Hand-over note after the visit to a stamping works.

They feed sheet blanks into a line of small presses by hand and want to stop. They need a four-axis swing-arm press-tending robot, one per press. It takes a blank from a stack beside the press, lays it in the die without changing its heading, and comes back for the next. They run the machines themselves and pay for every repair, so their fitters must manage with hand tools and catalogue spares, and must get at the electrics without stripping the arm.

What they asked for:
- 5 kg at the tool flange, gripper included; 12 blanks a minute; each laid within ±0.3 mm of the last.
- Die centres up to 780 mm from the swing centre. The tool draws in to 480 mm before it turns, then turns up to 120° either way.
- 300 mm of vertical travel, with the tool face coming down to 1,300 mm above the floor or lower.
- Floor space 850 × 1,050 mm, bolted down. An aisle runs behind, so whatever overhangs opposite the tool may reach no more than 500 mm from the swing centre.
- At most 300 kg, for their lifting truck.
- If power or air fails, the arm must not sink and the blank must not fall.
- Oil mist and metal dust all day. Both must stay out of the electrics.

It must fit their single-phase 220 V supply, drawing 2.3 kW at most, and shop air at 5 bar in 8 mm hose. Their grippers have the ISO 9409-1-40-4-M6 flange. It must work with the press's interlock, the fence door and the stop buttons already there.

We expect to build about 200 a year, at a middle price. We are a small machine-building and sheet-metal shop. There is no money for stamping dies or moulds, and our mill cannot span the largest plates in one set-up.

---

## Five seconds for each blank

Twelve blanks a minute leaves 5 s a cycle. With 0.1 s ramps:

- two 120° swings at 234°/s take 0.6 s each;
- four 300 mm reaches at 1.5 m/s take 0.3 s each;
- four 100 mm lifts at 0.5 m/s take 0.3 s each.

That is 3.6 s, with 1.4 s left for gripping and press signals.

I estimate 6.3 kg m² about the swing axis at full stretch. At 4.1 rad/s a 0.1 s ramp needs 6.3 × 4.1 / 0.1 = 258 N m, and a run-on at full speed carries 53 J. The end stops must take that.

## An arm that slides, on a column that rises

| Choice | Taken | Rejected | Why it loses |
|---|---|---|---|
| Reach | straight sliding arm | two jointed 390 mm links | drawn in to 480 mm, the elbow stands √(390² − 240²) = 307 mm aside; the slide and its covers stay within 150 mm |
| Lift | under the swing | on a turning mast | it would lift less weight, but adds five leads to the seven lines that twist in the swing axis |
| Lift drive | ball screw, brake on the screw | toothed belt, brake on the motor | a broken belt drops the arm |
| Swing drive | hollow reducer, motor beside it | motor in line | the cables would have to loop round the outside |
| Reach motor | across the beam | in line behind it | 327 + 30 + 8 + 135 = 500 mm from the axis before any cover |

The cabinet under the arm holds both the lift and the electrics, so no second cabinet takes up floor.

## Lifting 96 kg and holding it

Column, beam, arm and load weigh about 940 N. A 750 W motor (2.39 N m) turns a 25 × 10 screw through a 1:1 belt. That gives 1,300 N continuously and 500 mm/s at 3,000 rpm.

The load turns the screw back with 940 × 0.01 / 2π × 0.9 = 1.35 N m. The spring brake holds 4 N m and is keyed to the screw itself, so the arm stays up with the belt off.

Four size 25 blocks run on two rails. For 350 mm of stroke they need 150 + 84 + 350 = 584 mm, so the rails are 600 long. At full stretch the tipping moment is about 200 N m, or 1.3 kN on a pair of blocks 150 mm apart. If the reach runs into its front buffers, 16.5 kg × 1.5² / 0.008 = 4.6 kN acts 875 mm above the lower pair and adds 27 kN to the upper pair. That is 14 kN a block, each rated at 26.5 kN.

## Turning with the cables inside

A 26:74 spur pair and a 27:1 hollow reducer make 76.8:1. They give 234°/s, 145 N m rated and 370 N m peak. At full stretch, 258 N m leaves 112 N m for friction and for speeding up the motor and gears, which is tight, so the 0.1 s ramp is kept for swings with the tool drawn in. At 480 mm the load alone takes off 5 × (0.79² − 0.48²) = 2.0 kg m², and the need falls to 176 N m. Gear play of 0.12 mm at 46 mm radius, divided by 27, is 0.08 mm at the tool's full 790 mm; the reducer's own lost motion, still to be had from its maker, adds 0.23 mm an arc minute.

A steel dog meets polyurethane buffers 1.5° past ±135°. Stopping 53 J in about 11 mm means 2 × 53 / 0.011 = 9.6 kN.

## Reaching in and keeping the blank square

A 400 W motor drives the reach belt through 18:72 teeth. The 16.5 kg that slides needs 16.5 × 15 = 248 N in a 0.1 s ramp. The drive gives 250 N rated and 700 N peak. Stroke is 361 mm, from 429 to 790 mm, on 530 mm rails. A 450 mm stroke would reach 879 mm, but its beam would end 89 mm further out and, at 480 mm, clear only tools up to 40 mm radius instead of 129 mm.

The arm is a 70 × 50 × 4 aluminium tube. Five kilograms on its 518 mm overhang bends it by about 0.1 mm.

The wrist turns against the swing. With the tool drawn in to 480 mm, a swing ramp speeds the load up at 0.48 × 41 = 20 m/s². With the load's centre taken as 150 mm off the wrist's axis, holding its heading needs 5 × 20 × 0.15 = 15 N m, of 22 N m peak; the rest speeds up the motor. At full stretch it would be 24 N m, so the controller ramps the swing over 0.2 s there, which halves it. At the 22 N m peak the belt pulls 22 / 0.027 = 813 N, of 1,050 N allowed. The wrist motor stands on the carriage, which keeps its weight off the arm's tip.

## Pieces for a shop without dies

| Pieces | Material | Process and what it asks |
|---|---|---|
| Base, upright, column, cap | steel S235 | laser-cut or sawn; upright and column welded, then milled, so their seats carry stock |
| Cabinet, hood, tray | 1.5 mm steel DC01 | laser-cut or punched, bent; flanges wide enough for the brake |
| Electrical plate | 2 mm galvanised steel | laser-cut, bent |
| Swing housing, hub, shafts, wrist spindle | steel C45 | turned, then milled or drilled |
| Swing pinion and gear | 42CrMo4 | hobbed, hardened, bores ground |
| Bearing blocks, nut bracket | steel S235 | milled, bearing and nut seats bored |
| Lift plate, saddle, carriage, tip block | aluminium 6061-T6 | milled; light, because they move |
| Beam, arm | aluminium 6063-T6 | sawn from extrusion and tube, then milled |

The beam's section needs an extrusion die at the profile supplier. That is the one special die, and its price must still be agreed, as there is no money for stamping dies or moulds. The base plate is wider than the mill's travel, so its rims are chamfered in two set-ups a side.

Motors, reducers, screw, rails, bearings, belts, chains and switchgear are bought. A spare ball nut must be the high-speed type, since the screw runs at 3,000 rpm.

## Leads, air and stops

Nine lines climb an energy chain into the column. Two serve the swing motor. The other seven pass the reducer's 26 mm cable tube and run back under the beam, and a second chain feeds the carriage.

The vacuum ejector's supply valve is open without current, so a power cut keeps the blank. A non-return valve holds the vacuum if air fails. The safety relay reads the stops and the fence door, and cuts the press permit at once.

## Mist and dust

The electrical plate is a bulkhead on foam strips between the electrics and the lift. The fan and the outlet have filter mats, which oil mist passes; both holes must close, and a sealed heat exchanger, still to be sized and fitted in on the fan's wall, must do the cooling. No fan then blows mist back out of the joints, so oil-proof sealant is run along the shells' foot and the lower edge of the lid's skirt, where a knife opens it again. The rear panel's pull is bedded on the same sealant. The rear panel still needs a sealing strip, more lap than the 4.5 mm that its keyholes leave for it, and stiffer edges to press on it, as its top and bottom have no screw over 490 mm. The walls round the electrics have no spare hole, since even one of 8 mm would let mist past all of these. The lid stays open round the moving column, but that gap leads only to the lift's side, where blocks and nut have wipers; the brake there, which oil could make slip, must be a sealed type, still to be found, and under 90 mm across, since the lift plate passes 45 mm from the screw's axis. The motors, switches, junction box and ejector also stand outside the bulkhead, so oil-tight types, plugs included, must still be chosen.

## Building and repairing it

1. Machine the base plate and weld on its legs; weld the upright and machine it; dowel them together, and fit rails, screw, brake and lift motor.
2. Add the lift plate and column, then lower in the swing unit, built on its cap.
3. Fit the shells, lower the wired electrical plate between them, close lid and panels, and run the sealant round foot and skirt.
4. Bolt on the beam with its saddle and rails, then the reach drive, carriage, arm, second chain and covers.

A 470 × 576 mm opening at the rear reaches the electrics. A second panel reaches the lift's motor and belt.

Before the lift's brake or ball screw comes off, a steel prop from the box goes in by that second opening. It is 400 mm of 60 × 60 × 3 tube, with a 6 mm slot sawn 15 mm deep across its top. It stands on the base plate, and the column is lowered until its wall nearest that opening rests in the slot, at 300 mm of lift.

## Check against the brief

| Target | Verdict |
|---|---|
| 5 kg | met by calculation on all four drives, if the tool is drawn in before it swings and the load's centre is within 150 mm of the wrist's axis |
| 12 a minute; ±0.3 mm | to be tested |
| Die at 780 mm | met, 790 mm, which leaves 10 mm for errors in building and setting up |
| Draw in to 480 mm | met with tools and blanks up to 129 mm radius, as the beam ends at 349 mm and 2 mm is kept clear; larger ones miss it, but for a flat bar up to 8 mm thick that carries cups and blank ahead of the beam, and with the heading kept it points ahead over part of the turn only |
| Turn ±120°, heading kept | met, ±135° and wrist ±180° |
| Lift 300 mm; tool face at 1,300 mm | met, 350 mm and 1,147 mm |
| Floor 850 × 1,050 mm | met, 766 × 910 mm over the mains cord's drop and the feet; one M16 anchor a foot holds it down, pulled by up to 4.6 × 1.475 / 2 × √(1 / 0.602² + 1 / 0.83²) = 7.0 kN if the reach runs on toward a corner with the lift up, which their floor must be shown to bear |
| Tail 500 mm | met by the arm, 421 mm at the hood's corner, and by the rear panel, whose pull lies flush because a bow handle would stand 532 mm back; missed by the controls, plugs and mains cord beside it, up to 530 mm back at the mode switch's key and 574 mm where the cord drops to the floor; they must move to the outlet's side wall, and the ways of their leads must be worked out |
| 300 kg | estimated 240 kg, to be weighed |
| Arm stays up | missed in oil mist, as the brake's 4 N m against 1.35 N m is sure only while it stays dry; a sealed one that fits must still be found |
| Blank kept | to be tested for leakage |
| 2.3 kW at 220 V | to be tested; the motors' ratings alone add up to 2.3 kW, and the 24 V side adds 24 × 5.1 = 122 W, so the controller must be set to keep them from all working fully at once |
| Air, flange, interlocks | met for air, by an 8 mm push-in union and a regulator for 0.5 to 8 bar, and for the flange, by four M6 on a 40 mm circle; interlocks to be tested with the customer's press and fence |
| Clean electrics | missed with filter mats; to be tested once closed and its joints sealed, with oil-tight types outside the bulkhead |
| Hand-tool repair, catalogue spares | met for the electrics and the lift's motor and belt through the panels; changing the lift's brake or ball screw is to be tested, with the column on its steel prop, since it drops once the brake is off; missed for the swing motor, which comes out only with the swing unit and arm lifted off, so the column needs a door for it and a new stiffness sum; catalogue spares missed for the swing gears and the interface board, which are our own parts, and for the ball screw and three pulleys, which need extra machining |
| Middle price | not costed; quotes for 200 a year must be got |

Swing, reach and wrist have no holding brakes, so they can be pushed by hand once power is off. That stays open until the cell's risk assessment; if it fails there, those motors need brakes.

To the buyer: the model that follows doesn't have the sealed heat exchanger, the rear panel's sealing strip, wider lap and stiffer edges, the sealed brake, the oil-tight types outside the bulkhead, the controls on the side wall, the column's door, the steel prop or the cabinet's sealant yet, and every one of them holds up its release. Where catalogues have no spare, will finished ones from our stock do? Does any gripper or blank reach more than 129 mm from the flange's centre? Does any load's centre lie more than 150 mm from it?

design.py (build123d, millimetres) builds the pieces and their assembly, and ends with product, the parts list, where each made piece names the folder of its shop programs. Its other words: bodies: what moves as one, the first standing still; joins: how the copies of a body hold; joints: a tree, each at 0 in the pose drawn; loops: pins that close a linkage; couples: gears, screws, belts and cables; cables: drawn only; order: each copy with the way it comes from, and how far; show: about six seconds of the product at work; stands: false if it is held, hung or bolted down; mounted: what a wall, door or bench holds; yearly: how many are made in a year; spec: the ratings, loads, sizes and flows of such a product; drives: what moves each axis; tools: tool points with their payload. Part 1 of 6:

FILE: design.py
"""Four-axis swing-arm press-tending robot: lift, swing, reach and wrist, 5 kg payload."""
import math
from collections import namedtuple

from build123d import *


# Directions and standard sizes
UP, DOWN, FORE, AFT, FAR, NEAR = (0, 0, 1), (0, 0, -1), (1, 0, 0), (-1, 0, 0), (0, 1, 0), (0, -1, 0)
ON, UNDER = (Align.CENTER, Align.CENTER, Align.MIN), (Align.CENTER, Align.CENTER, Align.MAX)
CUT, BOTH = Mode.SUBTRACT, (-1, 1)
PITCH = {3: 0.5, 4: 0.7, 5: 0.8, 6: 1, 8: 1.25, 10: 1.5, 12: 1.75}  # ISO 261 coarse
CLEAR = {3: 3.4, 4: 4.5, 5: 5.5, 6: 6.6, 8: 9, 10: 11, 12: 13.5}  # ISO 273 medium
SINK = {4: (8, 4.5), 5: (10, 5.5), 6: (11, 6.5), 8: (15, 9), 10: (18, 11)}  # DIN 974 counterbore and depth
CLINCH = {4: (5.4, 7.9, 2), 5: (6.4, 8.7, 2), 6: (8.7, 11, 4)}  # hole, body, height
KEY = {14: (5, 2.3), 15: (5, 2.3), 17: (5, 2.3), 19: (6, 2.8), 20: (6, 2.8)}  # DIN 6885 width and hub depth by shaft
CENTRE = (2.9, 2.5)  # 60 degree centre hole: mouth and depth
SHEET, LEAD_IN, PILOT_PLAY, PIN_PLAY, TIGHT = 1.5, 0.5, 0.04, 0.05, 0.02  # a hole that grips a dowel or bearing is that much under size
EDGE_BREAK = 0.4  # round the rims of the base plate, the cap and the column's back


def grid(xs, ys):
    return [(x, y) for x in xs for y in ys]


def pair(value, middle=0):
    return middle - value, middle + value


def circle(d, angles, x=0, y=0):
    return [(x + d / 2 * math.cos(math.radians(a)), y + d / 2 * math.sin(math.radians(a))) for a in angles]


def row(pitch, count, middle=0):
    return [middle + pitch * (k - (count - 1) / 2) for k in range(count)]


CORNERS = (45, 135, 225, 315)

LIFT_STROKE, SWING_RANGE, REACH_BACK, REACH_OUT, WRIST_RANGE = 350, 135, 249, 112, 180
SWING_POSE, PAYLOAD = 7, 5

# Base
REAR, FRONT, BASE_W, BASE_T, DECK = -490, 190, 770, 15, 120
LEG_A, LEG_B, LEG_WALL, LEG_R, LEG_X, LEG_Y = 70, 100, 4, 8, (-451, 151), 331
FOOT_W, FOOT_IN, FOOT_OUT, FOOT_T, ANCHOR_OUT, ANCHOR_D = 76, 54, 124, 8, 84, 18  # M16 floor anchors
LEG_H = DECK - BASE_T - FOOT_T

# Cabinet; heights from the deck
CABINET_W, CABINET_H, CUT_X, CUT_Y, SKIRT, LID_PLAY, SEAM, LIP = 600, 700, 130, 145, 45, 2, -207, 25
PLAN = [(REAR, -CABINET_W / 2), (FRONT - CUT_X, -CABINET_W / 2), (FRONT, CUT_Y - CABINET_W / 2),
        (FRONT, CABINET_W / 2 - CUT_Y), (FRONT - CUT_X, CABINET_W / 2), (REAR, CABINET_W / 2)]
WALL_IN, RIVET_HEAD = 2, 1
WALL_Y, WALL_REAR, WALL_FRONT, WALL_H = CABINET_W / 2 - WALL_IN, REAR + WALL_IN, FRONT - WALL_IN, CABINET_H - SHEET - 0.1  # the lid rests in its bends
LID_OPENING, LID_X, LID_Y = (-116, 135, 108), WALL_REAR - RIVET_HEAD - SHEET, WALL_Y + RIVET_HEAD + SHEET
LIP_HOLE = 13  # from the wall
CLEAT_L, CLEAT_PITCH, FRONT_CLEAT_X, REAR_CLEAT_X, REAR_CLEAT_Y = 160, 120, -75, -305, pair(160)
FRONT_SHELL_BOLTS = grid(pair(CLEAT_PITCH / 2, FRONT_CLEAT_X), pair(WALL_Y - LIP_HOLE)) + grid([WALL_FRONT - LIP_HOLE], pair(CLEAT_PITCH / 2))
REAR_SHELL_BOLTS = (grid(pair(CLEAT_PITCH / 2, REAR_CLEAT_X), pair(WALL_Y - LIP_HOLE))
                    + grid([WALL_REAR + LIP_HOLE], [y for middle in REAR_CLEAT_Y for y in pair(CLEAT_PITCH / 2, middle)]))
SEAM_BOLTS = grid(pair(WALL_Y - LIP_HOLE), (110, 380, 650))
LID_BOLT_Z, LID_REAR_BOLTS, LID_SIDE_BOLTS, RIVET_NUT_D, RIVET_NUT_L = 675, pair(200), (-400, -50), 7, 12
FAN, FAN_T, FAN_BORE, FAN_PITCH, FAN_FLANGE, GUARD, GUARD_T = 120, 38, 116, 105, 5, 124, 10
FAN_AT, OUTLET_AT = (-367, 549), (-367, 200)
GUARD_WALL, GUARD_SEAT, GUARD_BORE, GUARD_PLAY = 1.5, 4, 112, 0.2  # each guard snaps over a filter mat and its screwed frame
PLUG_AT, PLUG_D = (-156, 563), 30
AIR_Z, AIR_X, AIR_D = 51, (-394, -337), 16
REGULATOR_AT, REGULATOR_PITCH = (-404, 268), 38
HATCH_AT, HATCH_W, HATCH_H, HATCH_LAP = (-20, 334), 510, 616, 20  # rear service panel; it opens on every screw of the electrical plate
HATCH_BOLTS = grid(pair(HATCH_W / 2 - 10), row(194, 4))
SIDE_HATCH_AT, SIDE_HATCH_W, SIDE_HATCH_H = (-74, 225), 230, 400  # in the far wall, for the lift's motor, belt and grease
SIDE_HATCH_BOLTS = grid(pair(SIDE_HATCH_W / 2 - 10), (-185, 0, 185))
KEYHOLE_D, KEYHOLE_DROP, HANDLE_PITCH, HANDLE_H = 11, 10, 96, 32  # both panels hang on their top screws and have a handle
HANDLE_BOLTS = grid(pair(HANDLE_PITCH / 2), [-130])
PULL, PULL_HOLE, PULL_T, PULL_DEEP, PULL_LIP = (112, 48), (80, 36), 2, 18, 12  # the rear panel's handle lies flush, clear of the aisle
CONTROLS_Y, STOP_Z, ISOLATOR_Z, MODE_Z, RESET_Z, RELEASE_Z, GLAND_Z = 265, 610, 530, 420, 365, 310, 60  # on the rear wall
PENDANT_Z, FENCE_Z, PRESS_Z = 250, 195, 140  # sockets, each with its own number of pins
ISOLATOR_HOLES = grid(pair(18), pair(18))

# Electrical plate, seen from the rear: a bulkhead that shuts the electrics off from the lift, on foam strips all round
PANEL_X, PANEL_T, PANEL_LIP, STRIP, STRIP_GAP, STRIP_Z = -304, 2, 20, 10, 7.5, -8
PANEL_W, PANEL_V = 2 * (WALL_Y - SHEET - STRIP_GAP), (STRIP_GAP, CABINET_H - SHEET - STRIP_GAP)
PANEL_BOLTS = grid(pair(112), (65, 614))
ENTRY, COLUMN_ENTRY_AT, LIFT_ENTRY_AT = (50, 24, 5), (185, 60), (-235, 200)  # windows for the cables: length, width and corner
DRIVE_V, DRIVE_H, DRIVE_DEEP, EAR = 505, 160, 135, 94
SWING_DRIVE_U, REACH_DRIVE_U, WRIST_DRIVE_U, CONTROLLER_U, LIFT_DRIVE_U, RESISTOR_U = 190, 125, 60, -10, -85, -160
EARED = (SWING_DRIVE_U, REACH_DRIVE_U, WRIST_DRIVE_U, CONTROLLER_U, LIFT_DRIVE_U, RESISTOR_U)
DIN_AT, LOW_DIN_AT, DIN_L, DIN_H = (85, 300), (-85, 130), 250, 7.5  # EN 60715 top hat 35 x 7.5
BREAKER_U, CONTACTOR_U, RELAY_U, TERMINALS_U, SUPPLY_U, PROTECTOR_U, EARTH_BLOCK_U = 188, (144, 96), 46, -3, -12, -76, -145
BOARD_AT, BOARD_L, BOARD_W, BOARD_T, BOARD_UP = (-140, 300), 120, 80, 1.6, 6
BOARD_HOLES = grid(pair(55), pair(35))
BOARD_PLUGS = {"supply": (-43, -35), "fan": (-30, -35), "brake": (-18, -35), "release": (-6, -35), "lift": (10, -35), "arm": (34, -35),
               "press": (-38, 35), "safety": (-16, 35), "controller": (22, 35)}
FILTER_AT, FILTER_EAR, EARTH_AT = (110, 130), 52, (-190, 70)
EAR_BOLTS = grid(EARED, pair(EAR, DRIVE_V)) + grid(pair(FILTER_EAR, FILTER_AT[0]), [FILTER_AT[1]])
DIN_BOLTS = [(end, v) for u, v in (DIN_AT, LOW_DIN_AT) for end in pair(DIN_L / 2 - 10, u)]
PANEL_NUTS = EAR_BOLTS + DIN_BOLTS + [EARTH_AT]

# Servo motors: frame, pilot, bolt circle, screw, shaft, shaft length, end shield, stator, encoder
Motor = namedtuple("Motor", "frame pilot pcd screw shaft reach shield stator encoder")
M400, M750 = Motor(60, 50, 70, 4, 14, 30, 13, 77, 45), Motor(80, 70, 90, 5, 19, 35, 12, 85, 35)
PLUG_H = 12

# Profile rails (ISO 12090): width, height, screw, hole, counterbore and its depth; the block's height, gap, width, length,
# steel length, holes and thread depth; the rail's length
Rail = namedtuple("Rail", "w h screw hole head sink top gap block long steel along across deep length")
R25, R20 = Rail(23, 22, 6, 7, 11, 9, 40, 5.5, 48, 84, 58, 35, 35, 8, 600), Rail(20, 17.5, 5, 6, 9.5, 8.5, 30, 4.6, 44, 77.5, 50.5, 36, 32, 6, 530)
RAIL_HOLES = {R25: row(60, 10), R20: row(60, 9)}

# Toothed belts of 5 mm pitch and their pulleys: teeth, bore, belt width, hub length
Pulley = namedtuple("Pulley", "teeth bore belt hub")
BELT_PITCH, BELT_BACK, BELT_LAND, BELT_TOOTH, RIM = 5, 1.2, 0.57, 1.9, 1
SCREW_PULLEY, LIFT_PULLEY = Pulley(30, 17, 15, 7), Pulley(30, 19, 15, 8)
SMALL_PULLEY, LARGE_PULLEY, DRIVE_PULLEY = Pulley(18, 14, 15, 8), Pulley(72, 15, 15, 8), Pulley(24, 20, 25, 8)
GEARBOX_PULLEY, SPINDLE_PULLEY = Pulley(28, 14, 25, 19), Pulley(34, 20, 25, 0)
END_WASHER_D, END_WASHER_T, END_THREAD = 28, 3, 16  # under each lift pulley, on an M6 in the shaft's end
GEARBOX_WASHER_D, GEARBOX_WASHER_T, GEARBOX_THREAD, GEARBOX_WASHER_SINK = 20, 2, 12.5, 8.5  # an M5 draws the gearbox pulley against its shaft's shoulder


def pitch_r(pulley):
    return pulley.teeth * BELT_PITCH / (2 * math.pi)


def pulley_l(pulley):
    return pulley.hub + pulley.belt + 1 + 2 * RIM


def belt_z(pulley):
    return (pulley.hub + pulley_l(pulley)) / 2


# Upright and lift drive, from the ball screw's axis on top of the upright's foot
SCREW_X, SOLE_T, SOLE = -160, 15, (-135, 65, -135, 235)
SOLE_BOLTS, SOLE_DOWELS = grid((-110, 45), (-115, 0, 115)) + [(-110, 205)], [(45, -60), (-110, 160)]
WEB_X, WEB_T, WEB_W, WEB_H, WEB_WINDOW = -35, 12, 250, 665, (60, 340, 340)
PAD_DEEP, PAD_OVER, PAD_R = 1.5, 3, 9  # milled seats: in the base for the foot, in the web for the bearing blocks
RAIL_Y, BAR_W, BAR_H, BAR_STOCK, SHOULDER = 85, 40, 40, 45, 3
LIFT_RAIL_Z = WEB_H - R25.length / 2
GUSSET_T, GUSSET_FOOT, GUSSET_TOP, GUSSET_H = 10, 80, 20, 600
SUPPORT_W, LOWER_Z, LOWER_H, UPPER_Z, UPPER_H, UPPER_FRONT, BUFFER_Y = 116, 65, 34, 589, 34, 42, 46
LOWER_BOLTS, UPPER_BOLTS = grid(pair(33), (8, 26)), grid(pair(33), [11])
B7204, B6004, B6002, B71804 = (20, 47, 14), (20, 42, 12), (15, 32, 9), (20, 32, 7)  # ISO 15
BEARING_CAP, BEARING_CAP_T, BEARING_CAP_BOLTS, BEARING_RELIEF = (68, 62), 5, grid(pair(28), pair(22)), 38
SCREW_D, SCREW_LEAD, SCREW_L, JOURNAL_L, JOURNAL_THREAD, DRIVE_END_L = 25, 10, 500, 53, 15, 25
NIP, FLOAT = 0.3, 1.3  # the cap presses the lower bearings; the upper one slides in its seat as the screw warms
SCREW_Z = LOWER_Z + LOWER_H + NIP
SPACER_D, SPACER_L = 28, JOURNAL_L - JOURNAL_THREAD - 2 * B7204[2]
# The spring brake stands on the upper block and is keyed to the screw itself, so that no belt lies between it and the load
BRAKE_D, BRAKE_L, BRAKE_FLANGE, BRAKE_RING, BRAKE_HUB, BRAKE_KEY_L, BRAKE_NOTCH = 87, 42.3, 6, 12, (15, 24, 18), 16, 64
BRAKE_Z, BRAKE_BOLTS = UPPER_Z + UPPER_H, circle(72, (0, 120, 240))
BRAKE_HUB_Z = BRAKE_Z + BRAKE_FLANGE - SCREW_Z
NUT_D, NUT_L, NUT_FLANGE, NUT_FLANGE_T, NUT_FLAT, NUT_Z = 40, 62, 62, 12, 48, 144  # DIN 69051 flange nut with end returns, for the motor's full speed
NUT_BOLTS = circle(51, (45, 90, 135, 225, 270, 315))
BRACKET_BACK, BRACKET_W, BRACKET_H, BRACKET_BOLTS = -25, 112, 50, grid(pair(42), (13, 37))
LIFT_MOTOR_Y, POST_H, POST_D, POST_WALL, MOTOR_PLATE_T = 187.5, 46, 16, 3.5, 10  # 525 mm belt
POSTS, MOTOR_PLATE_L, MOTOR_PLATE_W = grid(pair(52), pair(30)), 128, 94
BUFFER_D, BUFFER_H = 25, 40  # met 5 past each end; they have room to give 16, and a run-on at full speed takes 12
LIFT_SWITCH_Y, TRIP = 46, 1  # every limit switch trips that far past the stroke's end
LIFT_SWITCH_Z = (NUT_Z - TRIP, NUT_Z + BRACKET_H + LIFT_STROKE + TRIP)
SLIDE_X, SLIDE_T, SLIDE_W, SLIDE_Z, SLIDE_H, BLOCK_Z = WEB_X + BAR_H + R25.top, 20, 270, 70, 240, (45, 195)
SLIDE_BOLTS, SLIDE_DOWELS = grid(pair(121), (25, 120, 215)), [(-121, 72), (121, 168)]
LIFT_BLOCK_BOLTS = [(y + a, z + b) for y, z in grid(pair(RAIL_Y), BLOCK_Z) for a, b in grid(pair(R25.across / 2), pair(R25.along / 2))]
SLIDE_BRACKET_BOLTS = [(y, z + NUT_Z - SLIDE_Z) for y, z in BRACKET_BOLTS]
PANEL_SPACER_STUD, PANEL_SPACER_THREAD, PANEL_SPACER_L = 10, 14, SCREW_X + WEB_X - WEB_T - PANEL_X - PANEL_T

# Column, from the swing axis at its lower end
COLUMN_Z, COLUMN_BACK = DECK + SOLE_T + SLIDE_Z, SCREW_X + SLIDE_X + SLIDE_T
COLUMN_FRONT, COLUMN_W, COLUMN_CUT, COLUMN_H, COLUMN_T, COLUMN_R, BACK_T = 125, 204, (60, 35), 722, 5, 6, 8
WINDOW_AT, WINDOW_W, WINDOW_H = (-1, 590), 102, 100
CAP_T, CAP_BACK, CAP_OVER, TOP_FLANGE_T, FLANGE_PROUD = 15, -103, 1, 18, 1.5
FACING = 2  # comes off the top flange before welding, and off the back after it
CAP_BOLTS, CAP_DOWELS = grid([-70], pair(82)) + grid([91], pair(61)) + [(111, 0)], grid([40], pair(84))
CAP_Z = COLUMN_Z + COLUMN_H + CAP_T

# Swing drive, from the top of the cap
HOUSING_D, HOUSING_H, HOUSING_RECESS = 175, 70, 148
HOUSING_BOLTS, HOUSING_DOWELS = circle(148, range(45, 360, 45)), circle(148, (112.5, 292.5))
MODULE, PINION_TEETH, GEAR_TEETH, BACKLASH, REDUCER_RATIO = 1.25, 26, 74, 0.06, 27
SWING_MOTOR_X, PINION_BORE = MODULE * (PINION_TEETH + GEAR_TEETH) / 2, M750.shaft + 0.02
PINION_Z, PINION_W, PINION_HUB_D, PINION_HUB_L, PINION_ROOM, GEAR_Z, GEAR_W, GEAR_RECESS = 2, 18, 29, 13, 39, 4, 14, 3
REDUCER_D, REDUCER_FLANGE, REDUCER_FLANGE_T, REDUCER_SEAT, REDUCER_BELOW, REDUCER_BORE = 115, 147, 11, 48, 25, 34
INPUT_D, OUTPUT_D, OUTPUT_Z = 54, 97, 75
REDUCER_BOLTS, INPUT_BOLTS = circle(132, [22.5 + 45 * k for k in range(8)]), circle(45, range(0, 360, 60))
OUTPUT_BOLTS = circle(72, [22.5 + 45 * k for k in range(8)])
O_RING_GROOVE, SEAL = (120.4, 1.5), (30, 47, 7)  # DIN 3760 lip seal
TUBE_D, TUBE_BORE, TUBE_L, TUBE_FLANGE, TUBE_FLANGE_T = 30, 26, 97, 44, 3
TUBE_PILOT, TUBE_PILOT_L, TUBE_RING, TUBE_GROOVE = REDUCER_BORE - 0.1, 8, 2.5, (-5.4, -2)  # its O-ring seals it and turns it
HUB_Z, HUB_T, HUB_BORE = HOUSING_H + 1, 25, 36
# A dog on the hub meets two buffers behind the housing; a run-on at full speed, reach and load, 53 J, takes 11 mm and 9.6 kN
STOP_ANGLE, STOP_OVER, STOP_R, SWING_BUFFER_D, SWING_BUFFER_H, SWING_BUFFER_Z = 112.5, 1.5, 106, 30, 40, 72
SWING_STOP_X, SWING_STOP_NECK, SWING_STOP_Z, SWING_STOP_BOLTS = (84, 130), 44, (24, 88), grid(pair(13), (36, 58))
HUB_ROOM_X, HUB_ROOM_Z = HOUSING_D / 2 + 1.5, HUB_Z - 1.5  # the stop is cut back round the hub
SWING_DOG_X, SWING_DOG_W, SWING_DOG_TANG, SWING_DOG_DROP, SWING_DOG_BOLTS = (56, 122), 22, 16, 14, grid((64, 79), [0])
SWING_DOG_PLAY = 0.2  # in its pocket; less than its screws have in their holes, so a blow reaches the walls first
GREASE_ANGLES, GREASE_Z = pair(45, STOP_ANGLE), 11  # the gear room's nipple and relief valve
SADDLE, SADDLE_W, SADDLE_T, SADDLE_SLOT, BEAM_WALL_Y = (-95, 110), 156, 18, 30, pair(25)
HUB_BOLTS, HUB_DOWELS = grid(pair(45), pair(58)) + grid([0], pair(68)), [(-62, 40), (62, -40)]
SADDLE_BOLTS, SADDLE_DOWELS = grid((-80, -30, 45, 95), BEAM_WALL_Y), list(zip((-55, 70), BEAM_WALL_Y))

# Beam, from the swing axis at its underside
BEAM_Z = CAP_Z + HUB_Z + HUB_T + SADDLE_T
BEAM_REAR, BEAM_FRONT, BEAM_W, BEAM_H, SEAT_STOCK = -260, 289, 60, 80, 0.5
HOLLOW_W, HOLLOW_Z, CHANNEL_W, CHANNEL_Z = 36, (8, 58), 45, 64
GROOVE_Z, GROOVE_W, GROOVE_DEEP = 67, 5, 2
REACH_RAIL_X, REACH_RAIL_Z = 22.5, 33
END_BOLTS, END_DOWELS = grid(pair(24), (8, 25)), grid(pair(24), [16.5])
HOME_SWITCH_X, SWITCH_L, SWITCH_T, SWITCH_PITCH = -92, 28, 8, 12
REACH_AXIS_Z, DRIVE_X, IDLER_X, BELT_SLOT_W, BELT_SLOT_Z = 56, -327, 321, 46, 33
DRIVE_BLOCK_W, DRIVE_BLOCK_BACK, DRIVE_BLOCK_FOOT, DRIVE_BLOCK_STEP = 100, -30, 25, 35
DRIVE_FACE = BEAM_REAR - DRIVE_X
REACH_PLATE_T, REACH_PLATE_X, REACH_PLATE_Z, REACH_CENTRES = 8, pair(34), (34, 194), 103.5  # 450 mm belt
ACCESS_CIRCLE, ACCESS_D = 56, 16  # the key reaches the motor plate's screws through the large pulley
REACH_PLATE_BOLTS, COVER_BOLTS = circle(ACCESS_CIRCLE, (30, 150, 210, 330), 0, REACH_AXIS_Z), grid(pair(42), (10, 54))
BEAM_EARTH_AT = (48, 20)
SHAFT_D, SHAFT_OUT, SHAFT_KEY_L, CIRCLIP_15 = 20, 37, 20, (14.3, 1.1)  # DIN 471 groove
CIRCLIP_32, LOCATED_IN = (33.7, 1.3), 4  # the far bearing locates the shaft: its outer ring stands between two DIN 472 circlips
LOCATED_Y = (DRIVE_BLOCK_W / 2 - LOCATED_IN - B6002[2], DRIVE_BLOCK_W / 2 - LOCATED_IN)
IDLER_BLOCK_L, IDLER_BLOCK_W, AXLE_D, AXLE_TRAVEL, JACK_Y = 60, 68, 10, 6, 28.5
IDLER_FLANGE_W, IDLER_FLANGE_T, IDLER_FLANGE_Z, IDLER_FILLET = 130, 12, 57, 10.5  # the rail blocks pass under its ears in a run-on
IDLER_COVER_NOTCH, IDLER_COVER_BOLTS = 24, grid([-25], pair(JACK_Y))
IDLER_BACK = BEAM_FRONT - IDLER_X
IDLER_FRONT = IDLER_BACK + IDLER_BLOCK_L

# Rear cover, from the reach drive's axis at the beam's underside
HOOD_BACK, HOOD_Y, HOOD_Z, TAB, TAB_L, TAB_HOLE = -68, (-145, 90), (-24, 209), 20, 40, 10.5
LOUVRE_L, LOUVRE_W, LOUVRE_H, LOUVRE_X, LOUVRE_Z = 84, 16, 5, 1, row(32, 6, 96)
HOOD_BOLTS = [(HOOD_Y[0] + TAB_HOLE, 134), (HOOD_Y[1] - TAB_HOLE, 134), (sum(HOOD_Y) / 2, HOOD_Z[1] - SHEET - TAB_HOLE)]
FLOOR_BOLTS = [(30, HOOD_Y[0] + TAB_HOLE), (HOOD_BACK + TAB_HOLE, 20)]
NOTCH_W, NOTCH_TOP = 69, 94
JUNCTION_AT, JUNCTION_EAR = (-35, -15), 25

# Energy chains: pitch, height, width, links in a half turn
LINK, LINK_H, LINK_W, LINK_TURN, LINK_BOLT = 45, 30, 54, 7, 16
LINK_STEP, LINK_PLAY = 180 / LINK_TURN, 5
CHAIN_SPAN = LINK / math.tan(math.radians(LINK_STEP / 2))
REACH_CHAIN, LIFT_CHAIN = (5, 5), (2, 6)  # straight links before and after the bend
TRAY_Y, TRAY_W, TRAY_H, TRAY_FRONT, TRAY_R, TRAY_LID_FRONT = -109, 68, 41, 352, 14, 100
TRAY_REAR, CHAIN_X = BEAM_REAR + SHEET, TRAY_FRONT - REACH_CHAIN[0] * LINK
STRAP_X, STRAP_W, STRAP_T = (-200, 240), 40, 5
LIFT_CHAIN_Y, LIFT_CHAIN_Z, CHAIN_PLATE_T, CHAIN_PLATE_H, CHAIN_PLATE_PITCH = -185, 395, 3, 50, 30
LIFT_CHAIN_X, CHAIN_PLATE_Y, ANGLE_FOOT = SCREW_X + WEB_X + CHAIN_PLATE_T + LINK_H / 2, -116, 40
ANGLE_X = LIFT_CHAIN_X + CHAIN_SPAN - LINK_H / 2
ANGLE_Z = LIFT_CHAIN_Z + LINK * (LIFT_CHAIN[0] - LIFT_CHAIN[1] + 0.5)
ANGLE_H, ANGLE_BOLTS = 32, grid([-25], pair(8))  # it ends short of the last link's pivot

# Carriage, from its middle at the beam's underside
CARRIAGE_X, BLOCK_X, CARRIAGE_W = 96, pair(39), 140
SIDE_L, SIDE_T, SIDE_Z, LEDGE_T, LEDGE_Z, DOG_L, DOG_T = 144, 10, 8, 26, 58, 32, 30
# The limit switches: the outer one on the near flank, with the home switch; the inner one on the far flank
OUT_SWITCH_X, BACK_SWITCH_X = CARRIAGE_X + REACH_OUT + TRIP + DOG_L / 2, CARRIAGE_X - REACH_BACK - TRIP - DOG_L / 2
REACH_BLOCK_BOLTS = [(x + a, REACH_RAIL_Z + b) for x in BLOCK_X for a, b in grid(pair(R20.along / 2), pair(R20.across / 2))]
TABLE_X, TABLE_Z, TABLE_T, TABLE_BOLTS = (-69, 64), 82, 22, grid((-52, 0, 52), pair(52))
BAR_X, BELT_BAR_W, BELT_BAR_TOP, BELT_BAR_BOLTS = (-111, 89), 42, 91, grid((-31, 9), [0])
BELT_BAR_Z = round(REACH_AXIS_Z + pitch_r(DRIVE_PULLEY) + BELT_BACK, 1)
CLAMP_L, CLAMP_T, CLAMP_BOLTS = 40, 8, grid(pair(10), pair(16.5))
CLAMP_X = (BAR_X[0] + CLAMP_L / 2, BAR_X[1] - CLAMP_L / 2 - 12)  # the front one keeps clear of the idler
# The side plates' ledges meet the front buffers, and the belt bar the rear ones; they have room to give 11, and a run-on at full speed takes 8
STOP_D, STOP_H, OVERRUN, FRONT_STOPS = 20, 20, 2, grid(pair(54), [69])
LEDGE_FRONT = BEAM_FRONT - STOP_H - OVERRUN - REACH_OUT - CARRIAGE_X
STOP_BLOCK, REAR_STOPS, STOP_BLOCK_BOLT_Y = (16, 80, 18), grid(pair(10.5), [8]), pair(32)  # inside the hood
STOP_BLOCK_X = CARRIAGE_X + BAR_X[0] - REACH_BACK - OVERRUN - STOP_H - STOP_BLOCK[0] / 2 - DRIVE_X

# Arm, from the wrist motor's axis at the arm's underside
ARM_X, ARM_Z, WRIST_X = 178, TABLE_Z + TABLE_T, 500
ARM_REAR, ARM_FRONT, ARM_W, ARM_H, ARM_WALL = -144, 534, 70, 50, 4
ARM_BOLTS, ARM_DOWELS, ROOT_L = grid((-133, -93, -53), pair(13)), grid((-135, -44), [0]), 110
MOUNT_BOLTS, ARM_EARTH_AT, BELT_REST_X = grid((-133, -93, -42), [0]), (-113, -25), 36
KEY_HOLES = [(x + CARRIAGE_X - ARM_X, y) for x, y in BELT_BAR_BOLTS]  # the belt bar comes off through these
MOUNT_T, MOUNT_FRONT, GEARBOX_PILOT, GEARBOX_BOLTS, ARM_WINDOW = 10, 37, 40, circle(52, CORNERS), 56
GEARBOX_ROUND, GEARBOX_L, GEARBOX_RATIO, GEARBOX_SINK = 65, 101, 28, 3
EJECTOR_AT, EJECTOR_EAR = (-93, 26), 36
BOX_X, BOX_H, BOX_TAB, BOX_TAB_H, BOX_BOLTS, BOX_BOLT_Z = (-172, 61), 129, (-147, -44), 19, row(31, 3, -96), -10
BOX_W = CARRIAGE_W + 2 * SHEET
GROMMET_X, GROMMET_D, GROMMET_NECK, CABLE_WINDOW, CABLE_WINDOW_R = -48, 25, 22, (-122, 52, 22), 5
HANGER_X, HANGER_T, HANGER_H, HANGER_BOLTS = (-158, -8), 2, 33, (-85, -45)
CHAIN_TOP_Z = SHEET + LINK_H / 2 + CHAIN_SPAN - ARM_Z
HANGER_BOLT_Z = round(CHAIN_TOP_Z + 2)
TIP_X, TIP_W, TIP_FLOOR, TIP_CHEEK, BOSS_D = (-60, 56), 86, 6, 12, 40  # from the wrist axis
COLLAR_D, COLLAR_H = 56, 3.5  # the boss's collar spans the flange's recess
# The wrist's bearings stand back to back on either side of a rib in the boss, with a spacer of the rib's length between their inner rings
WRIST_BEARING_Z, RIB_D, RIB_H, ABUTMENT_D = 0, 28, 3, 23.5
RIB_Z, BOSS_TOP = WRIST_BEARING_Z + B71804[2], WRIST_BEARING_Z + 2 * B71804[2] + RIB_H
TIP_BOLT_X, TIP_BOLT_PITCH, TIP_BOLT_Y, NUT_PLATE = -47, 14, pair(21), (26, 54, 5)
TIP_SLACK, TIP_TAKE_UP = 10, 3  # slid back, the tip lets the belt's loop open wider than the gearbox pulley's flange
TIP_BOLTS = grid(pair(TIP_BOLT_PITCH / 2, TIP_BOLT_X), TIP_BOLT_Y)
WRIST_COVER_X, WRIST_COVER, WRIST_WINDOW = -24, (76, 52), (68, 24)
WRIST_COVER_BOLTS = list(zip(pair(8, WRIST_COVER_X), pair(19)))
PIN_X, PIN_Z, PIN_D, PIN_L, PIN_FLAT, PIN_JACK_Y = -95, 8.5, 8, TIP_W + 4, 60, 40.5
TOOL_D, TOOL_T, TOOL_Z, TOOL_BOLTS, TOOL_DOWEL, TOOL_PILOT, TOOL_RECESS = 50, 10, -13, circle(40, CORNERS), (20, 0), 25, 4  # ISO 9409-1-40-4-M6
SPINDLE_TOP, SPINDLE_THREAD, SPINDLE_KEY_L, SPINDLE_KEY_Z, PORT_DEEP = 37, 6, 12, 23.3, 7
WRIST_PULLEY_Z, CUP_D = 9, 42  # the spindle's pulley is recessed over the boss, and round the lock nut for its socket
# A stiff pipe carries the vacuum over the belt and past the gearbox pulley's hub
ELBOW_Z, PIPE_D, PIPE_WALL, PIPE_START, PIPE_L, PIPE_SLANT, PIPE_GRIP = 42.8, 6, 1, 9, 650, 2.2, 13

# Cables side by side: across, up and diameter
LANES, LAYER, EARTH_LAYER, TIE_X = row(9, 4), 4.5, -6, -165
LIFT_BUNDLE = [(y, z, d) for (y, z), d in zip(grid(LANES, pair(LAYER)), (6, 6, 6, 5, 6, 5, 7, 5))] + [(0, 0, 3)]
REACH_BUNDLE = [(y, 0, d) for y, d in zip(LANES, (5, 6, 5, 6))] + [(0, EARTH_LAYER, 3)]
MOTOR_BUNDLE = {"power": (14, -4.5, 7), "encoder": (4, -4.5, 5), "front": (-6, -4.5, 3), "side": (-14, -4.5, 3),
                "brake": (14, 4.5, 5), "low": (4, 4.5, 3), "high": (-6, 4.5, 3)}
BEAM_BUNDLE = [(y, z, d) for (y, z), d in zip(grid(row(7, 3), (-15.5, -7.5)), (6, 6, 5, 6, 5, 6))] + [(-3.5, -11.5, 3)]


def at(x, y, z, way=UP, across=None):
    """A place whose z points along way."""
    return Location(Plane((x, y, z), x_dir=across or (FAR if way[0] else FORE), z_dir=way))


CABINET = Pos(0, 0, DECK)
PANEL = at(PANEL_X, 0, DECK, AFT, NEAR)
UPRIGHT = Pos(SCREW_X, 0, DECK + SOLE_T)
COLUMN, CAP = Pos(0, 0, COLUMN_Z), Pos(0, 0, CAP_Z)
GEAR = CAP * Rot(0, 0, 180 / GEAR_TEETH)
BEAM = Location((0, 0, BEAM_Z), (0, 0, SWING_POSE))
HUB = Location((0, 0, CAP_Z), (0, 0, SWING_POSE))
DRIVE, IDLER, CARRIAGE = BEAM * Pos(DRIVE_X, 0, 0), BEAM * Pos(IDLER_X, 0, 0), BEAM * Pos(CARRIAGE_X, 0, 0)
ARM = BEAM * Pos(ARM_X, 0, ARM_Z)
WRIST = ARM * Pos(WRIST_X, 0, 0)
PIPE_WAY = Location((WRIST_X, 0, ELBOW_Z), (0, 0, -PIPE_SLANT))
LIFT_MOTOR = UPRIGHT * at(0, LIFT_MOTOR_Y, POST_H + MOTOR_PLATE_T, DOWN)
SWING_MOTOR = CAP * Pos(SWING_MOTOR_X, 0, -CAP_T)
REACH_MOTOR = DRIVE * at(0, -DRIVE_BLOCK_W / 2, REACH_AXIS_Z + REACH_CENTRES, NEAR, AFT)
REACH_SHAFT = DRIVE * at(0, 0, REACH_AXIS_Z, NEAR, AFT)
GEARBOX = ARM * at(0, 0, ARM_H + MOUNT_T, DOWN)
WRIST_MOTOR = GEARBOX * Pos(0, 0, -GEARBOX_L)
PULLEY_PLACES = {
    "Screw pulley": UPRIGHT * at(0, 0, SCREW_Z - JOURNAL_L, DOWN),
    "Lift pulley": LIFT_MOTOR * Pos(0, 0, M750.reach - pulley_l(LIFT_PULLEY)),
    "Small pulley": REACH_MOTOR * Pos(0, 0, REACH_PLATE_T + 1),
    "Large pulley": REACH_SHAFT * Pos(0, 0, DRIVE_BLOCK_W / 2 + REACH_PLATE_T + 1),
    "Drive pulley": REACH_SHAFT * Pos(0, 0, -belt_z(DRIVE_PULLEY)),
    "Gearbox pulley": ARM * at(0, 0, WRIST_PULLEY_Z + pulley_l(GEARBOX_PULLEY), DOWN),
}


# Features, used inside BuildPart
def face(points, level=0, way=UP):
    """Places on the face at that level which looks along way; points give the other two coordinates in order."""
    axis = [abs(v) for v in way].index(1)
    return [at(*p[:axis], level, *p[axis:], way) for p in points]


def slab(xs, ys, zs, mode=Mode.ADD):
    with Locations((sum(xs) / 2, sum(ys) / 2, sum(zs) / 2)):
        Box(*[abs(b - a) for a, b in (xs, ys, zs)], mode=mode)


def boss(d, z0, z1, mode=Mode.ADD):
    with Locations((0, 0, min(z0, z1))):
        Cylinder(d / 2, abs(z1 - z0), align=ON, mode=mode)


def drilled(places, d, depth):
    with Locations(*places):
        Cylinder(d / 2, depth, align=UNDER, mode=CUT)


def tapped(places, d, depth):
    """A blind thread, with its core hole three pitches deeper."""
    drilled(places, d, depth)
    drilled(places, core(d), depth + 3 * PITCH[d])


def core(d):
    return round(d - PITCH[d] + 0.01, 1)


def sunk(places, d, through, depth=None):
    drilled(places, CLEAR[d], through)
    drilled(places, SINK[d][0], depth or SINK[d][1])


def seat(place, d, depth):
    """A bore with a lead-in."""
    drilled([place], d, depth)
    with Locations(place):
        Cone(d / 2, d / 2 + LEAD_IN, LEAD_IN, align=UNDER, mode=CUT)


def window(place, length, width, r, depth):
    with BuildSketch() as opening:
        RectangleRounded(length, width, r) if 2 * r < min(length, width) else SlotOverall(max(length, width), 2 * r, rotation=90 * (width > length))
    extrude(place * opening.sketch, amount=-depth, mode=CUT)


def dowel_holes(places, d, depth):
    """A round hole for the first dowel and, for the second, a slot that points at it."""
    first, second = places
    drilled([first], d, depth)
    window(Location(Plane(second.position, x_dir=first.position - second.position, z_dir=Plane(second).z_dir)), d + 2, d, d / 2, depth)


def turned(points, mode=Mode.ADD):
    """A body of revolution about z, from (diameter, height) corners."""
    with BuildSketch(Plane.XZ) as section:
        Polygon(*[(d / 2, z) for d, z in points], align=None)
    revolve(section.sketch, Axis.Z, mode=mode)


def plate(points, t, r=0, plane=Plane.XY):
    with BuildSketch(plane) as outline:
        Polygon(*points, align=None)
        if r:
            fillet(outline.vertices(), r)
    extrude(outline.sketch, amount=t, dir=plane.z_dir)


def rectangle(xs, ys):
    return [(xs[0], ys[0]), (xs[1], ys[0]), (xs[1], ys[1]), (xs[0], ys[1])]


def inset(points, by, closed=False):
    """The line that runs that far to the left of points."""
    spots = [Vector(*p) for p in points]
    lefts = [Vector(0, 0, 1).cross(b - a).normalized() for a, b in zip(spots, spots[1:] + spots[:closed])]
    sides = zip(lefts[-1:] + lefts, lefts) if closed else zip(lefts[:1] + lefts, lefts + lefts[-1:])
    return [tuple(p + (a + b) * (by / (1 + a.dot(b))))[:2] for p, (a, b) in zip(spots, sides)]


def folded(points, plane, length, t=SHEET, r=None):
    """Bent sheet whose outside follows points, turning left."""
    r, inner = r or t, inset(points, t)
    with BuildSketch(plane) as section:
        with BuildLine():
            FilletPolyline(*points, radius=r + t)
            FilletPolyline(*inner, radius=r)
            Line(points[0], inner[0])
            Line(points[-1], inner[-1])
        make_face()
    extrude(section.sketch, amount=length, dir=plane.z_dir)


def flange(a, b, out, toward, width, relief=0, ears=(0, 0), t=SHEET):
    """A square bend with its outer corner from a to b; the sheet arrives along out and leaves along toward."""
    a, b, along = Vector(a), Vector(b), Vector(out).cross(Vector(toward))
    if (b - a).dot(along) < 0:
        a, b, ears = b, a, ears[::-1]
    plane, length = Plane(a, x_dir=out, z_dir=along), (b - a).length
    if relief:
        with Locations(plane):
            slab((-2 * t - 1, 0), (0, t), (-relief, length + relief), CUT)
    folded([(-2 * t - 1, 0), (0, 0), (0, width)], plane, length, t)
    if any(ears):
        with Locations(plane):
            slab((-t, 0), (2 * t, width), (-ears[0], length + ears[1]))


def pan(plan, z, depth):
    """A top with walls folded down on all sides; the welds that close its corners are left out"""
    top = inset(plan, 2 * SHEET, True)
    plate(top, SHEET, plane=Plane.XY.offset(z - SHEET))
    inner = inset(plan, SHEET, True)
    for k in range(len(plan)):
        a, b = Vector(*top[k - 1], z), Vector(*top[k], z)
        way = (b - a).normalized()
        out = way.cross(Vector(UP))
        ears = ((a - Vector(*inner[k - 1], z)).dot(way) + SHEET - 0.2, (Vector(*inner[k], z) - b).dot(way) + SHEET - 0.2)
        flange(a + out * 2 * SHEET + way * SHEET, b + out * 2 * SHEET - way * SHEET, out, DOWN, depth, ears=ears)


def keyway(d, z0, z1, mode=CUT):
    slab((0, d / 2 + KEY[d][1] - 0.2 * (mode != CUT)), pair(KEY[d][0] / 2), (z0, z1), mode)


def key_depth(d):
    return KEY[d][0] - KEY[d][1] + 0.3


def key_seat(d, z, length):
    window(at(d / 2, 0, z, FORE, UP), length, KEY[d][0], KEY[d][0] / 2, key_depth(d))


def involute(teeth, width):
    """Spur teeth of 20 degrees, one of them on +x."""
    pitch = MODULE * teeth / 2
    base, tip, root = pitch * math.cos(math.radians(20)), pitch + MODULE, pitch - 1.25 * MODULE
    roll = lambda r: math.tan(math.acos(base / r)) - math.acos(base / r)
    half = lambda r: (math.pi * MODULE / 2 - BACKLASH) / (2 * pitch) + roll(pitch) - roll(max(r, base))
    spot = lambda r, k, side: Vector(r, 0).rotate(Axis.Z, 360 * k / teeth + side * math.degrees(half(r)))
    low = max(base, root)
    corners = [(root, 0, -1)] * (root < low) + [(low, 0, -1), (tip, 0, -1), (tip, 0, 1), (low, 0, 1)] + [(root, 0, 1)] * (root < low) + [(root, 1, -1)]
    tooth = []
    for (r0, k0, s0), (r1, k1, s1) in zip(corners, corners[1:]):
        middle = spot((r0 + r1) / 2, (k0 + k1) / 2, (s0 + s1) / 2)
        ends = spot(r0, k0, s0), spot(r1, k1, s1)
        tooth.append(Edge.make_line(*ends) if r0 != r1 and max(r0, r1) <= low else Edge.make_three_point_arc(ends[0], middle, ends[1]))
    extrude(Face(Wire([edge.rotate(Axis.Z, 360 * k / teeth) for k in range(teeth) for edge in tooth])), amount=width, dir=UP)


# Base and cabinet
def make_base_plate(chamfers=True):
    x0, x1, y0, y1 = SOLE
    with BuildPart() as part:
        plate(rectangle((REAR, FRONT), pair(BASE_W / 2)), -BASE_T, 3)
        if chamfers:
            chamfer(part.edges().filter_by(Plane.XY), EDGE_BREAK)
        window(Pos(SCREW_X + (x0 + x1) / 2, (y0 + y1) / 2, 0), x1 - x0 + 2 * PAD_OVER, y1 - y0 + 2 * PAD_OVER, PAD_R + 2, PAD_DEEP)
        drilled(face([(SCREW_X + x, y) for x, y in SOLE_BOLTS]), 12, BASE_T)
        drilled(face([(SCREW_X + x, y) for x, y in SOLE_DOWELS]), 10 - TIGHT, BASE_T)
        drilled(face(FRONT_SHELL_BOLTS + REAR_SHELL_BOLTS), 6, BASE_T)
    return part.part


def make_leg():
    with BuildPart() as part:
        with BuildSketch():
            RectangleRounded(LEG_A, LEG_B, LEG_R)
            RectangleRounded(LEG_A - 2 * LEG_WALL, LEG_B - 2 * LEG_WALL, LEG_R - LEG_WALL, mode=CUT)
        extrude(amount=LEG_H)
    return part.part


def make_foot():
    with BuildPart() as part:
        plate(rectangle(pair(FOOT_W / 2), (-FOOT_IN, FOOT_OUT)), FOOT_T, 3)
        drilled(face([(0, ANCHOR_OUT)], FOOT_T), ANCHOR_D, FOOT_T)
        drilled(face([(0, 0)], FOOT_T), 10, FOOT_T)  # vents the leg while it is welded
    return part.part


def shell(corners):
    """Half of the cabinet, with a flange on each side of the seam."""
    side = math.copysign(1, corners[0][1])
    folded([(SEAM, side * (WALL_Y - LIP)), (SEAM, side * WALL_Y), *corners, (SEAM, -side * WALL_Y), (SEAM, -side * (WALL_Y - LIP))], Plane.XY, WALL_H)


def make_shell_cleat():  # spot-welded into the shells and screwed to the base
    with BuildPart() as part:
        folded([(0, LIP), (0, 0), (LIP, 0)], Plane.YZ.offset(-CLEAT_L / 2), CLEAT_L)
        drilled(face(grid(pair(CLEAT_PITCH / 2), [LIP_HOLE - SHEET]), SHEET), 8, SHEET)
    return part.part


SIDE_HATCH_POINTS = [(SIDE_HATCH_AT[0] + x, SIDE_HATCH_AT[1] + z) for x, z in SIDE_HATCH_BOLTS]


def make_front_shell():
    with BuildPart() as part:
        shell(inset(PLAN, WALL_IN, True)[1:5])
        drilled(face(SEAM_BOLTS, SEAM, AFT), CLINCH[6][0], SHEET)
        drilled(face([PLUG_AT], -WALL_Y, NEAR), PLUG_D, SHEET)
        # The far wall
        drilled(face([(LID_SIDE_BOLTS[1], LID_BOLT_Z)], WALL_Y, FAR), RIVET_NUT_D, SHEET)
        window(face([SIDE_HATCH_AT], WALL_Y, FAR)[0], SIDE_HATCH_W - 2 * HATCH_LAP, SIDE_HATCH_H - 2 * HATCH_LAP, 10, SHEET)
        drilled(face(SIDE_HATCH_POINTS, WALL_Y, FAR), CLINCH[5][0], SHEET)
    return part.part


def fan_bolts(centre):
    return grid(pair(FAN_PITCH / 2, centre[0]), pair(FAN_PITCH / 2, centre[1]))


HATCH_POINTS = [(HATCH_AT[0] + y, HATCH_AT[1] + z) for y, z in HATCH_BOLTS]
REGULATOR_BOLTS = grid(pair(REGULATOR_PITCH / 2, REGULATOR_AT[0]), [REGULATOR_AT[1]])


def make_rear_shell():
    corners = inset(PLAN, WALL_IN, True)
    with BuildPart() as part:
        shell([corners[5], corners[0]])
        drilled(face(SEAM_BOLTS, SEAM, FORE), 8, SHEET)
        for centre, level, way in ((FAN_AT, -WALL_Y, NEAR), (OUTLET_AT, WALL_Y, FAR)):
            drilled(face([centre], level, way), FAN_BORE, SHEET)
            drilled(face(fan_bolts(centre), level, way), CLEAR[4], SHEET)
        drilled(face(grid(AIR_X, [AIR_Z]), -WALL_Y, NEAR), AIR_D + 0.2, SHEET)
        drilled(face(REGULATOR_BOLTS, -WALL_Y, NEAR), CLEAR[4], SHEET)
        drilled(face([(LID_SIDE_BOLTS[0], LID_BOLT_Z)], WALL_Y, FAR), RIVET_NUT_D, SHEET)
        # The rear wall
        window(at(WALL_REAR, *HATCH_AT, AFT), HATCH_W - 2 * HATCH_LAP, HATCH_H - 2 * HATCH_LAP, 10, SHEET)
        drilled(face(HATCH_POINTS, WALL_REAR, AFT), CLINCH[5][0], SHEET)
        drilled(face(grid(LID_REAR_BOLTS, [LID_BOLT_Z]), WALL_REAR, AFT), RIVET_NUT_D, SHEET)
        drilled(face(grid([CONTROLS_Y], (STOP_Z, MODE_Z, RESET_Z, RELEASE_Z)), WALL_REAR, AFT), 22.3, SHEET)  # IEC 60947-5-1 D22
        drilled(face([(CONTROLS_Y, ISOLATOR_Z)], WALL_REAR, AFT), 10, SHEET)
        drilled(face([(CONTROLS_Y + y, ISOLATOR_Z + z) for y, z in ISOLATOR_HOLES], WALL_REAR, AFT), CLEAR[4], SHEET)
        drilled(face(grid([CONTROLS_Y], (PENDANT_Z, FENCE_Z, PRESS_Z, GLAND_Z)), WALL_REAR, AFT), 20.2, SHEET)
    return part.part


def hung_panel(width, height, bolts):
    """A panel whose top is at -y, with a keyhole at each top screw."""
    top = min(y for _, y in bolts)
    plate(rectangle(pair(width / 2), pair(height / 2)), SHEET, 6)
    drilled(face([p for p in bolts if p[1] > top], SHEET), 6, SHEET)
    for x in [x for x, y in bolts if y == top]:
        window(Pos(x, top + KEYHOLE_DROP / 2, SHEET), 6, 6 + KEYHOLE_DROP, 3, SHEET)
        drilled([Pos(x, top + KEYHOLE_DROP, SHEET)], KEYHOLE_D, SHEET)


def make_service_panel():
    with BuildPart() as part:
        hung_panel(HATCH_W, HATCH_H, HATCH_BOLTS)
        window(Pos(0, HANDLE_BOLTS[0][1], SHEET), *PULL_HOLE, 3, SHEET)
        drilled(face(HANDLE_BOLTS, SHEET), CLINCH[4][0], SHEET)
    return part.part


def make_side_panel():
    with BuildPart() as part:
        hung_panel(SIDE_HATCH_W, SIDE_HATCH_H, SIDE_HATCH_BOLTS)
        drilled(face(HANDLE_BOLTS, SHEET), CLEAR[4], SHEET)
    return part.part


def make_lid():
    """Its screws draw it against the rivet nuts' heads on two walls, which leaves the play at the others."""
    (x0, x1, half), drawn = LID_OPENING, LID_PLAY - RIVET_HEAD
    with BuildPart() as part:
        pan([(x + drawn, y - drawn) for x, y in inset(PLAN, WALL_IN - LID_PLAY - SHEET, True)], 0, SKIRT)
        window(Pos((x0 + x1) / 2, 0, 0), x1 - x0, 2 * half, 2, SHEET)
        drilled(face(grid(LID_REAR_BOLTS, [LID_BOLT_Z - CABINET_H]), LID_X, AFT), 6, SHEET)
        drilled(face(grid(LID_SIDE_BOLTS, [LID_BOLT_Z - CABINET_H]), LID_Y, FAR), 6, SHEET)
    return part.part


STANDOFF_POINTS = [(BOARD_AT[0] + u, BOARD_AT[1] + v) for u, v in BOARD_HOLES]

def make_electrical_plate():
    half, (low, high), r = PANEL_W / 2, PANEL_V, 2 * PANEL_T
    with BuildPart() as part:
        slab(pair(half - r), (low, high - r), (-PANEL_T, 0))
        for side in BOTH:
            flange((side * half, low, 0), (side * half, high - r - PANEL_T, 0), (side, 0, 0), DOWN, PANEL_LIP, ears=(0, r - 0.2), t=PANEL_T)
        flange(*[(end, high, 0) for end in pair(half - r - PANEL_T)], FAR, DOWN, PANEL_LIP, ears=(r - 0.2, r - 0.2), t=PANEL_T)
        drilled(face(PANEL_BOLTS), CLEAR[6], PANEL_T)
        drilled(face(PANEL_NUTS), CLINCH[4][0], PANEL_T)
        drilled(face(STANDOFF_POINTS), 4.2, PANEL_T)
        for place in face([COLUMN_ENTRY_AT, LIFT_ENTRY_AT]):
            window(place, *ENTRY, PANEL_T)
    return part.part


def make_interface_board():
    with BuildPart() as part:
        plate(rectangle(pair(BOARD_L / 2), pair(BOARD_W / 2)), BOARD_T)
        drilled(face(BOARD_HOLES, BOARD_T), 3.2, BOARD_T)
    return part.part


# Upright and lift drive
LIFT_POSTS = [(x, LIFT_MOTOR_Y + y) for x, y in POSTS]
WEB_PANEL_BOLTS = [(u, v - SOLE_T) for u, v in PANEL_BOLTS]
WEB_CHAIN_BOLTS = grid([CHAIN_PLATE_Y], pair(CHAIN_PLATE_PITCH / 2, LIFT_CHAIN_Z + LINK / 2 - DECK - SOLE_T))
WEB_SWITCH_BOLTS = [(LIFT_SWITCH_Y, z + a) for z in LIFT_SWITCH_Z for a in pair(SWITCH_PITCH / 2)]
WEB_BLOCK_BOLTS = [(y, LOWER_Z + z) for y, z in LOWER_BOLTS] + [(y, UPPER_Z + z) for y, z in UPPER_BOLTS]


def make_upright_foot():
    t = SOLE_T + PAD_DEEP
    with BuildPart() as part:
        plate(rectangle(SOLE[:2], SOLE[2:]), -t, 8)
        drilled(face(SOLE_BOLTS), CLEAR[12], t)
        dowel_holes(face(SOLE_DOWELS), 10, t)
        drilled(face(LIFT_POSTS), 8, t)
    return part.part


def make_upright_web(notch=True):
    width, height, z = WEB_WINDOW
    with BuildPart() as part:
        plate(rectangle(pair(WEB_W / 2), (0, WEB_H)), -WEB_T, plane=Plane.YZ)
        window(at(0, 0, z, FORE), width, height, width / 2, WEB_T)
        for low, high in ((LOWER_Z, LOWER_H), (UPPER_Z, UPPER_H)):  # milled in one set-up with the rail seats
            window(at(0, 0, low + high / 2, FORE), SUPPORT_W + 2 * PAD_OVER, high + 2 * PAD_R, PAD_R, PAD_DEEP)
        for points, d in ((WEB_BLOCK_BOLTS, 8), (WEB_PANEL_BOLTS, 6), (WEB_CHAIN_BOLTS, 5), (WEB_SWITCH_BOLTS, 3)):
            drilled(face(points, 0, FORE), d, WEB_T)
        if notch:  # room for the brake
            window(at(0, 0, WEB_H, FORE), BRAKE_NOTCH, 2 * (WEB_H - BRAKE_Z + 2), 3, WEB_T)
    return part.part


def make_rail_bar():
    with BuildPart() as part:
        slab(pair(R25.length / 2), pair(BAR_W / 2), (0, BAR_H + SHOULDER))
        slab(pair(R25.length / 2), (-BAR_W / 2, R25.w / 2), (BAR_H, BAR_STOCK), CUT)
        tapped(face(grid(RAIL_HOLES[R25], [0]), BAR_H), R25.screw, 14)
    return part.part


def make_gusset():
    with BuildPart() as part:
        plate([(0, 0), (0, GUSSET_H), (-GUSSET_TOP, GUSSET_H), (-GUSSET_FOOT, 0)], GUSSET_T, plane=Plane.XZ.offset(-GUSSET_T / 2))
    return part.part


def make_lower_bearing_block():
    with BuildPart() as part:
        slab((WEB_X - PAD_DEEP, -WEB_X), pair(SUPPORT_W / 2), (0, LOWER_H))
        seat(Pos(0, 0, LOWER_H), B7204[1], 2 * B7204[2] - NIP)
        boss(BEARING_RELIEF, 0, LOWER_H, CUT)
        tapped(face(BEARING_CAP_BOLTS, LOWER_H), 5, 10)
        tapped(face(grid([0], pair(BUFFER_Y)), LOWER_H), 6, 12)
        drilled(face(LOWER_BOLTS, -WEB_X, FORE), CLEAR[8], PAD_DEEP - 2 * WEB_X)
    return part.part


def make_bearing_cap():
    with BuildPart() as part:
        plate(rectangle(pair(BEARING_CAP[0] / 2), pair(BEARING_CAP[1] / 2)), BEARING_CAP_T, 6)
        boss(BEARING_RELIEF, 0, BEARING_CAP_T, CUT)
        drilled(face(BEARING_CAP_BOLTS, BEARING_CAP_T), CLEAR[5], BEARING_CAP_T)
    return part.part


def make_upper_bearing_block():
    with BuildPart() as part:
        slab((WEB_X - PAD_DEEP, UPPER_FRONT), pair(SUPPORT_W / 2), (0, UPPER_H))
        seat(Pos(0, 0, UPPER_H), B6004[1] + 0.02, BRAKE_Z - SCREW_Z - SCREW_L + FLOAT)
        boss(BEARING_RELIEF - 2, 0, UPPER_H, CUT)
        tapped(face(BRAKE_BOLTS, UPPER_H), 4, 10)
        tapped(face(grid([0], pair(BUFFER_Y)), 0, DOWN), 6, 12)
        sunk(face(UPPER_BOLTS, UPPER_FRONT, FORE), 8, UPPER_FRONT - WEB_X + PAD_DEEP, UPPER_FRONT + WEB_X)
    return part.part


def spacer_section():
    bore, c = B7204[0] + 0.1, 0.3
    return [(bore, 0), (SPACER_D - 2 * c, 0), (SPACER_D, c), (SPACER_D, SPACER_L - c), (SPACER_D - 2 * c, SPACER_L), (bore + 2 * c, SPACER_L), (bore, SPACER_L - c)]


def make_bearing_spacer():
    with BuildPart() as part:
        turned(spacer_section())
    return part.part


def make_nut_bracket():
    with BuildPart() as part:
        slab((BRACKET_BACK, SLIDE_X), pair(BRACKET_W / 2), (0, BRACKET_H))
        seat(at(0, 0, 0, DOWN), NUT_D + PILOT_PLAY, BRACKET_H)
        tapped(face(NUT_BOLTS, 0, DOWN), 6, 15)
        tapped(face(BRACKET_BOLTS, SLIDE_X, FORE), 8, 16)
    return part.part


def make_lift_motor_plate():
    with BuildPart() as part:
        plate(rectangle(pair(MOTOR_PLATE_L / 2), pair(MOTOR_PLATE_W / 2)), MOTOR_PLATE_T, 6)
        seat(Pos(0, 0, MOTOR_PLATE_T), M750.pilot + PILOT_PLAY, MOTOR_PLATE_T)
        drilled(face(circle(M750.pcd, CORNERS), MOTOR_PLATE_T), M750.screw, MOTOR_PLATE_T)
        for place in face(POSTS, MOTOR_PLATE_T):  # slots for the belt's tension
            window(place, CLEAR[8], CLEAR[8] + 6, CLEAR[8] / 2, MOTOR_PLATE_T)
    return part.part


def make_motor_post():
    with BuildPart() as part:
        boss(POST_D, 0, POST_H)
        boss(POST_D - 2 * POST_WALL, 0, POST_H, CUT)
    return part.part


def make_lift_plate():
    with BuildPart() as part:
        plate(rectangle(pair(SLIDE_W / 2), (0, SLIDE_H)), SLIDE_T, plane=Plane.YZ)
        sunk(face(LIFT_BLOCK_BOLTS, SLIDE_T, FORE), R25.screw, SLIDE_T)
        sunk(face(SLIDE_BRACKET_BOLTS, SLIDE_T, FORE), 8, SLIDE_T)
        drilled(face(SLIDE_BOLTS, SLIDE_T, FORE), 10, SLIDE_T)
        drilled(face(SLIDE_DOWELS, SLIDE_T, FORE), 8 - TIGHT, SLIDE_T)
    return part.part


def make_chain_plate():
    with BuildPart() as part:
        plate(rectangle((-LINK_W / 2 - 3, CHAIN_PLATE_Y - LIFT_CHAIN_Y + 8), pair(CHAIN_PLATE_H / 2)), CHAIN_PLATE_T, 3, Plane.YZ)
        drilled(face(grid(pair(LINK_BOLT), [0]), 0, AFT), CLEAR[4], CHAIN_PLATE_T)
        drilled(face(grid([CHAIN_PLATE_Y - LIFT_CHAIN_Y], pair(CHAIN_PLATE_PITCH / 2)), 0, AFT), CLEAR[5], CHAIN_PLATE_T)
    return part.part


def make_chain_angle():
    chain_y = LIFT_CHAIN_Y + COLUMN_W / 2
    with BuildPart() as part:
        folded([(0, chain_y - LINK_W / 2 - 3), (0, 0), (-ANGLE_FOOT, 0)], Plane.XY.offset(-ANGLE_H / 2), ANGLE_H, CHAIN_PLATE_T, 4)
        drilled(face(grid(pair(LINK_BOLT, chain_y), [0]), 0, FORE), CLEAR[4], CHAIN_PLATE_T)
        drilled(face(ANGLE_BOLTS, 0, FAR), CLEAR[5], CHAIN_PLATE_T)
    return part.part
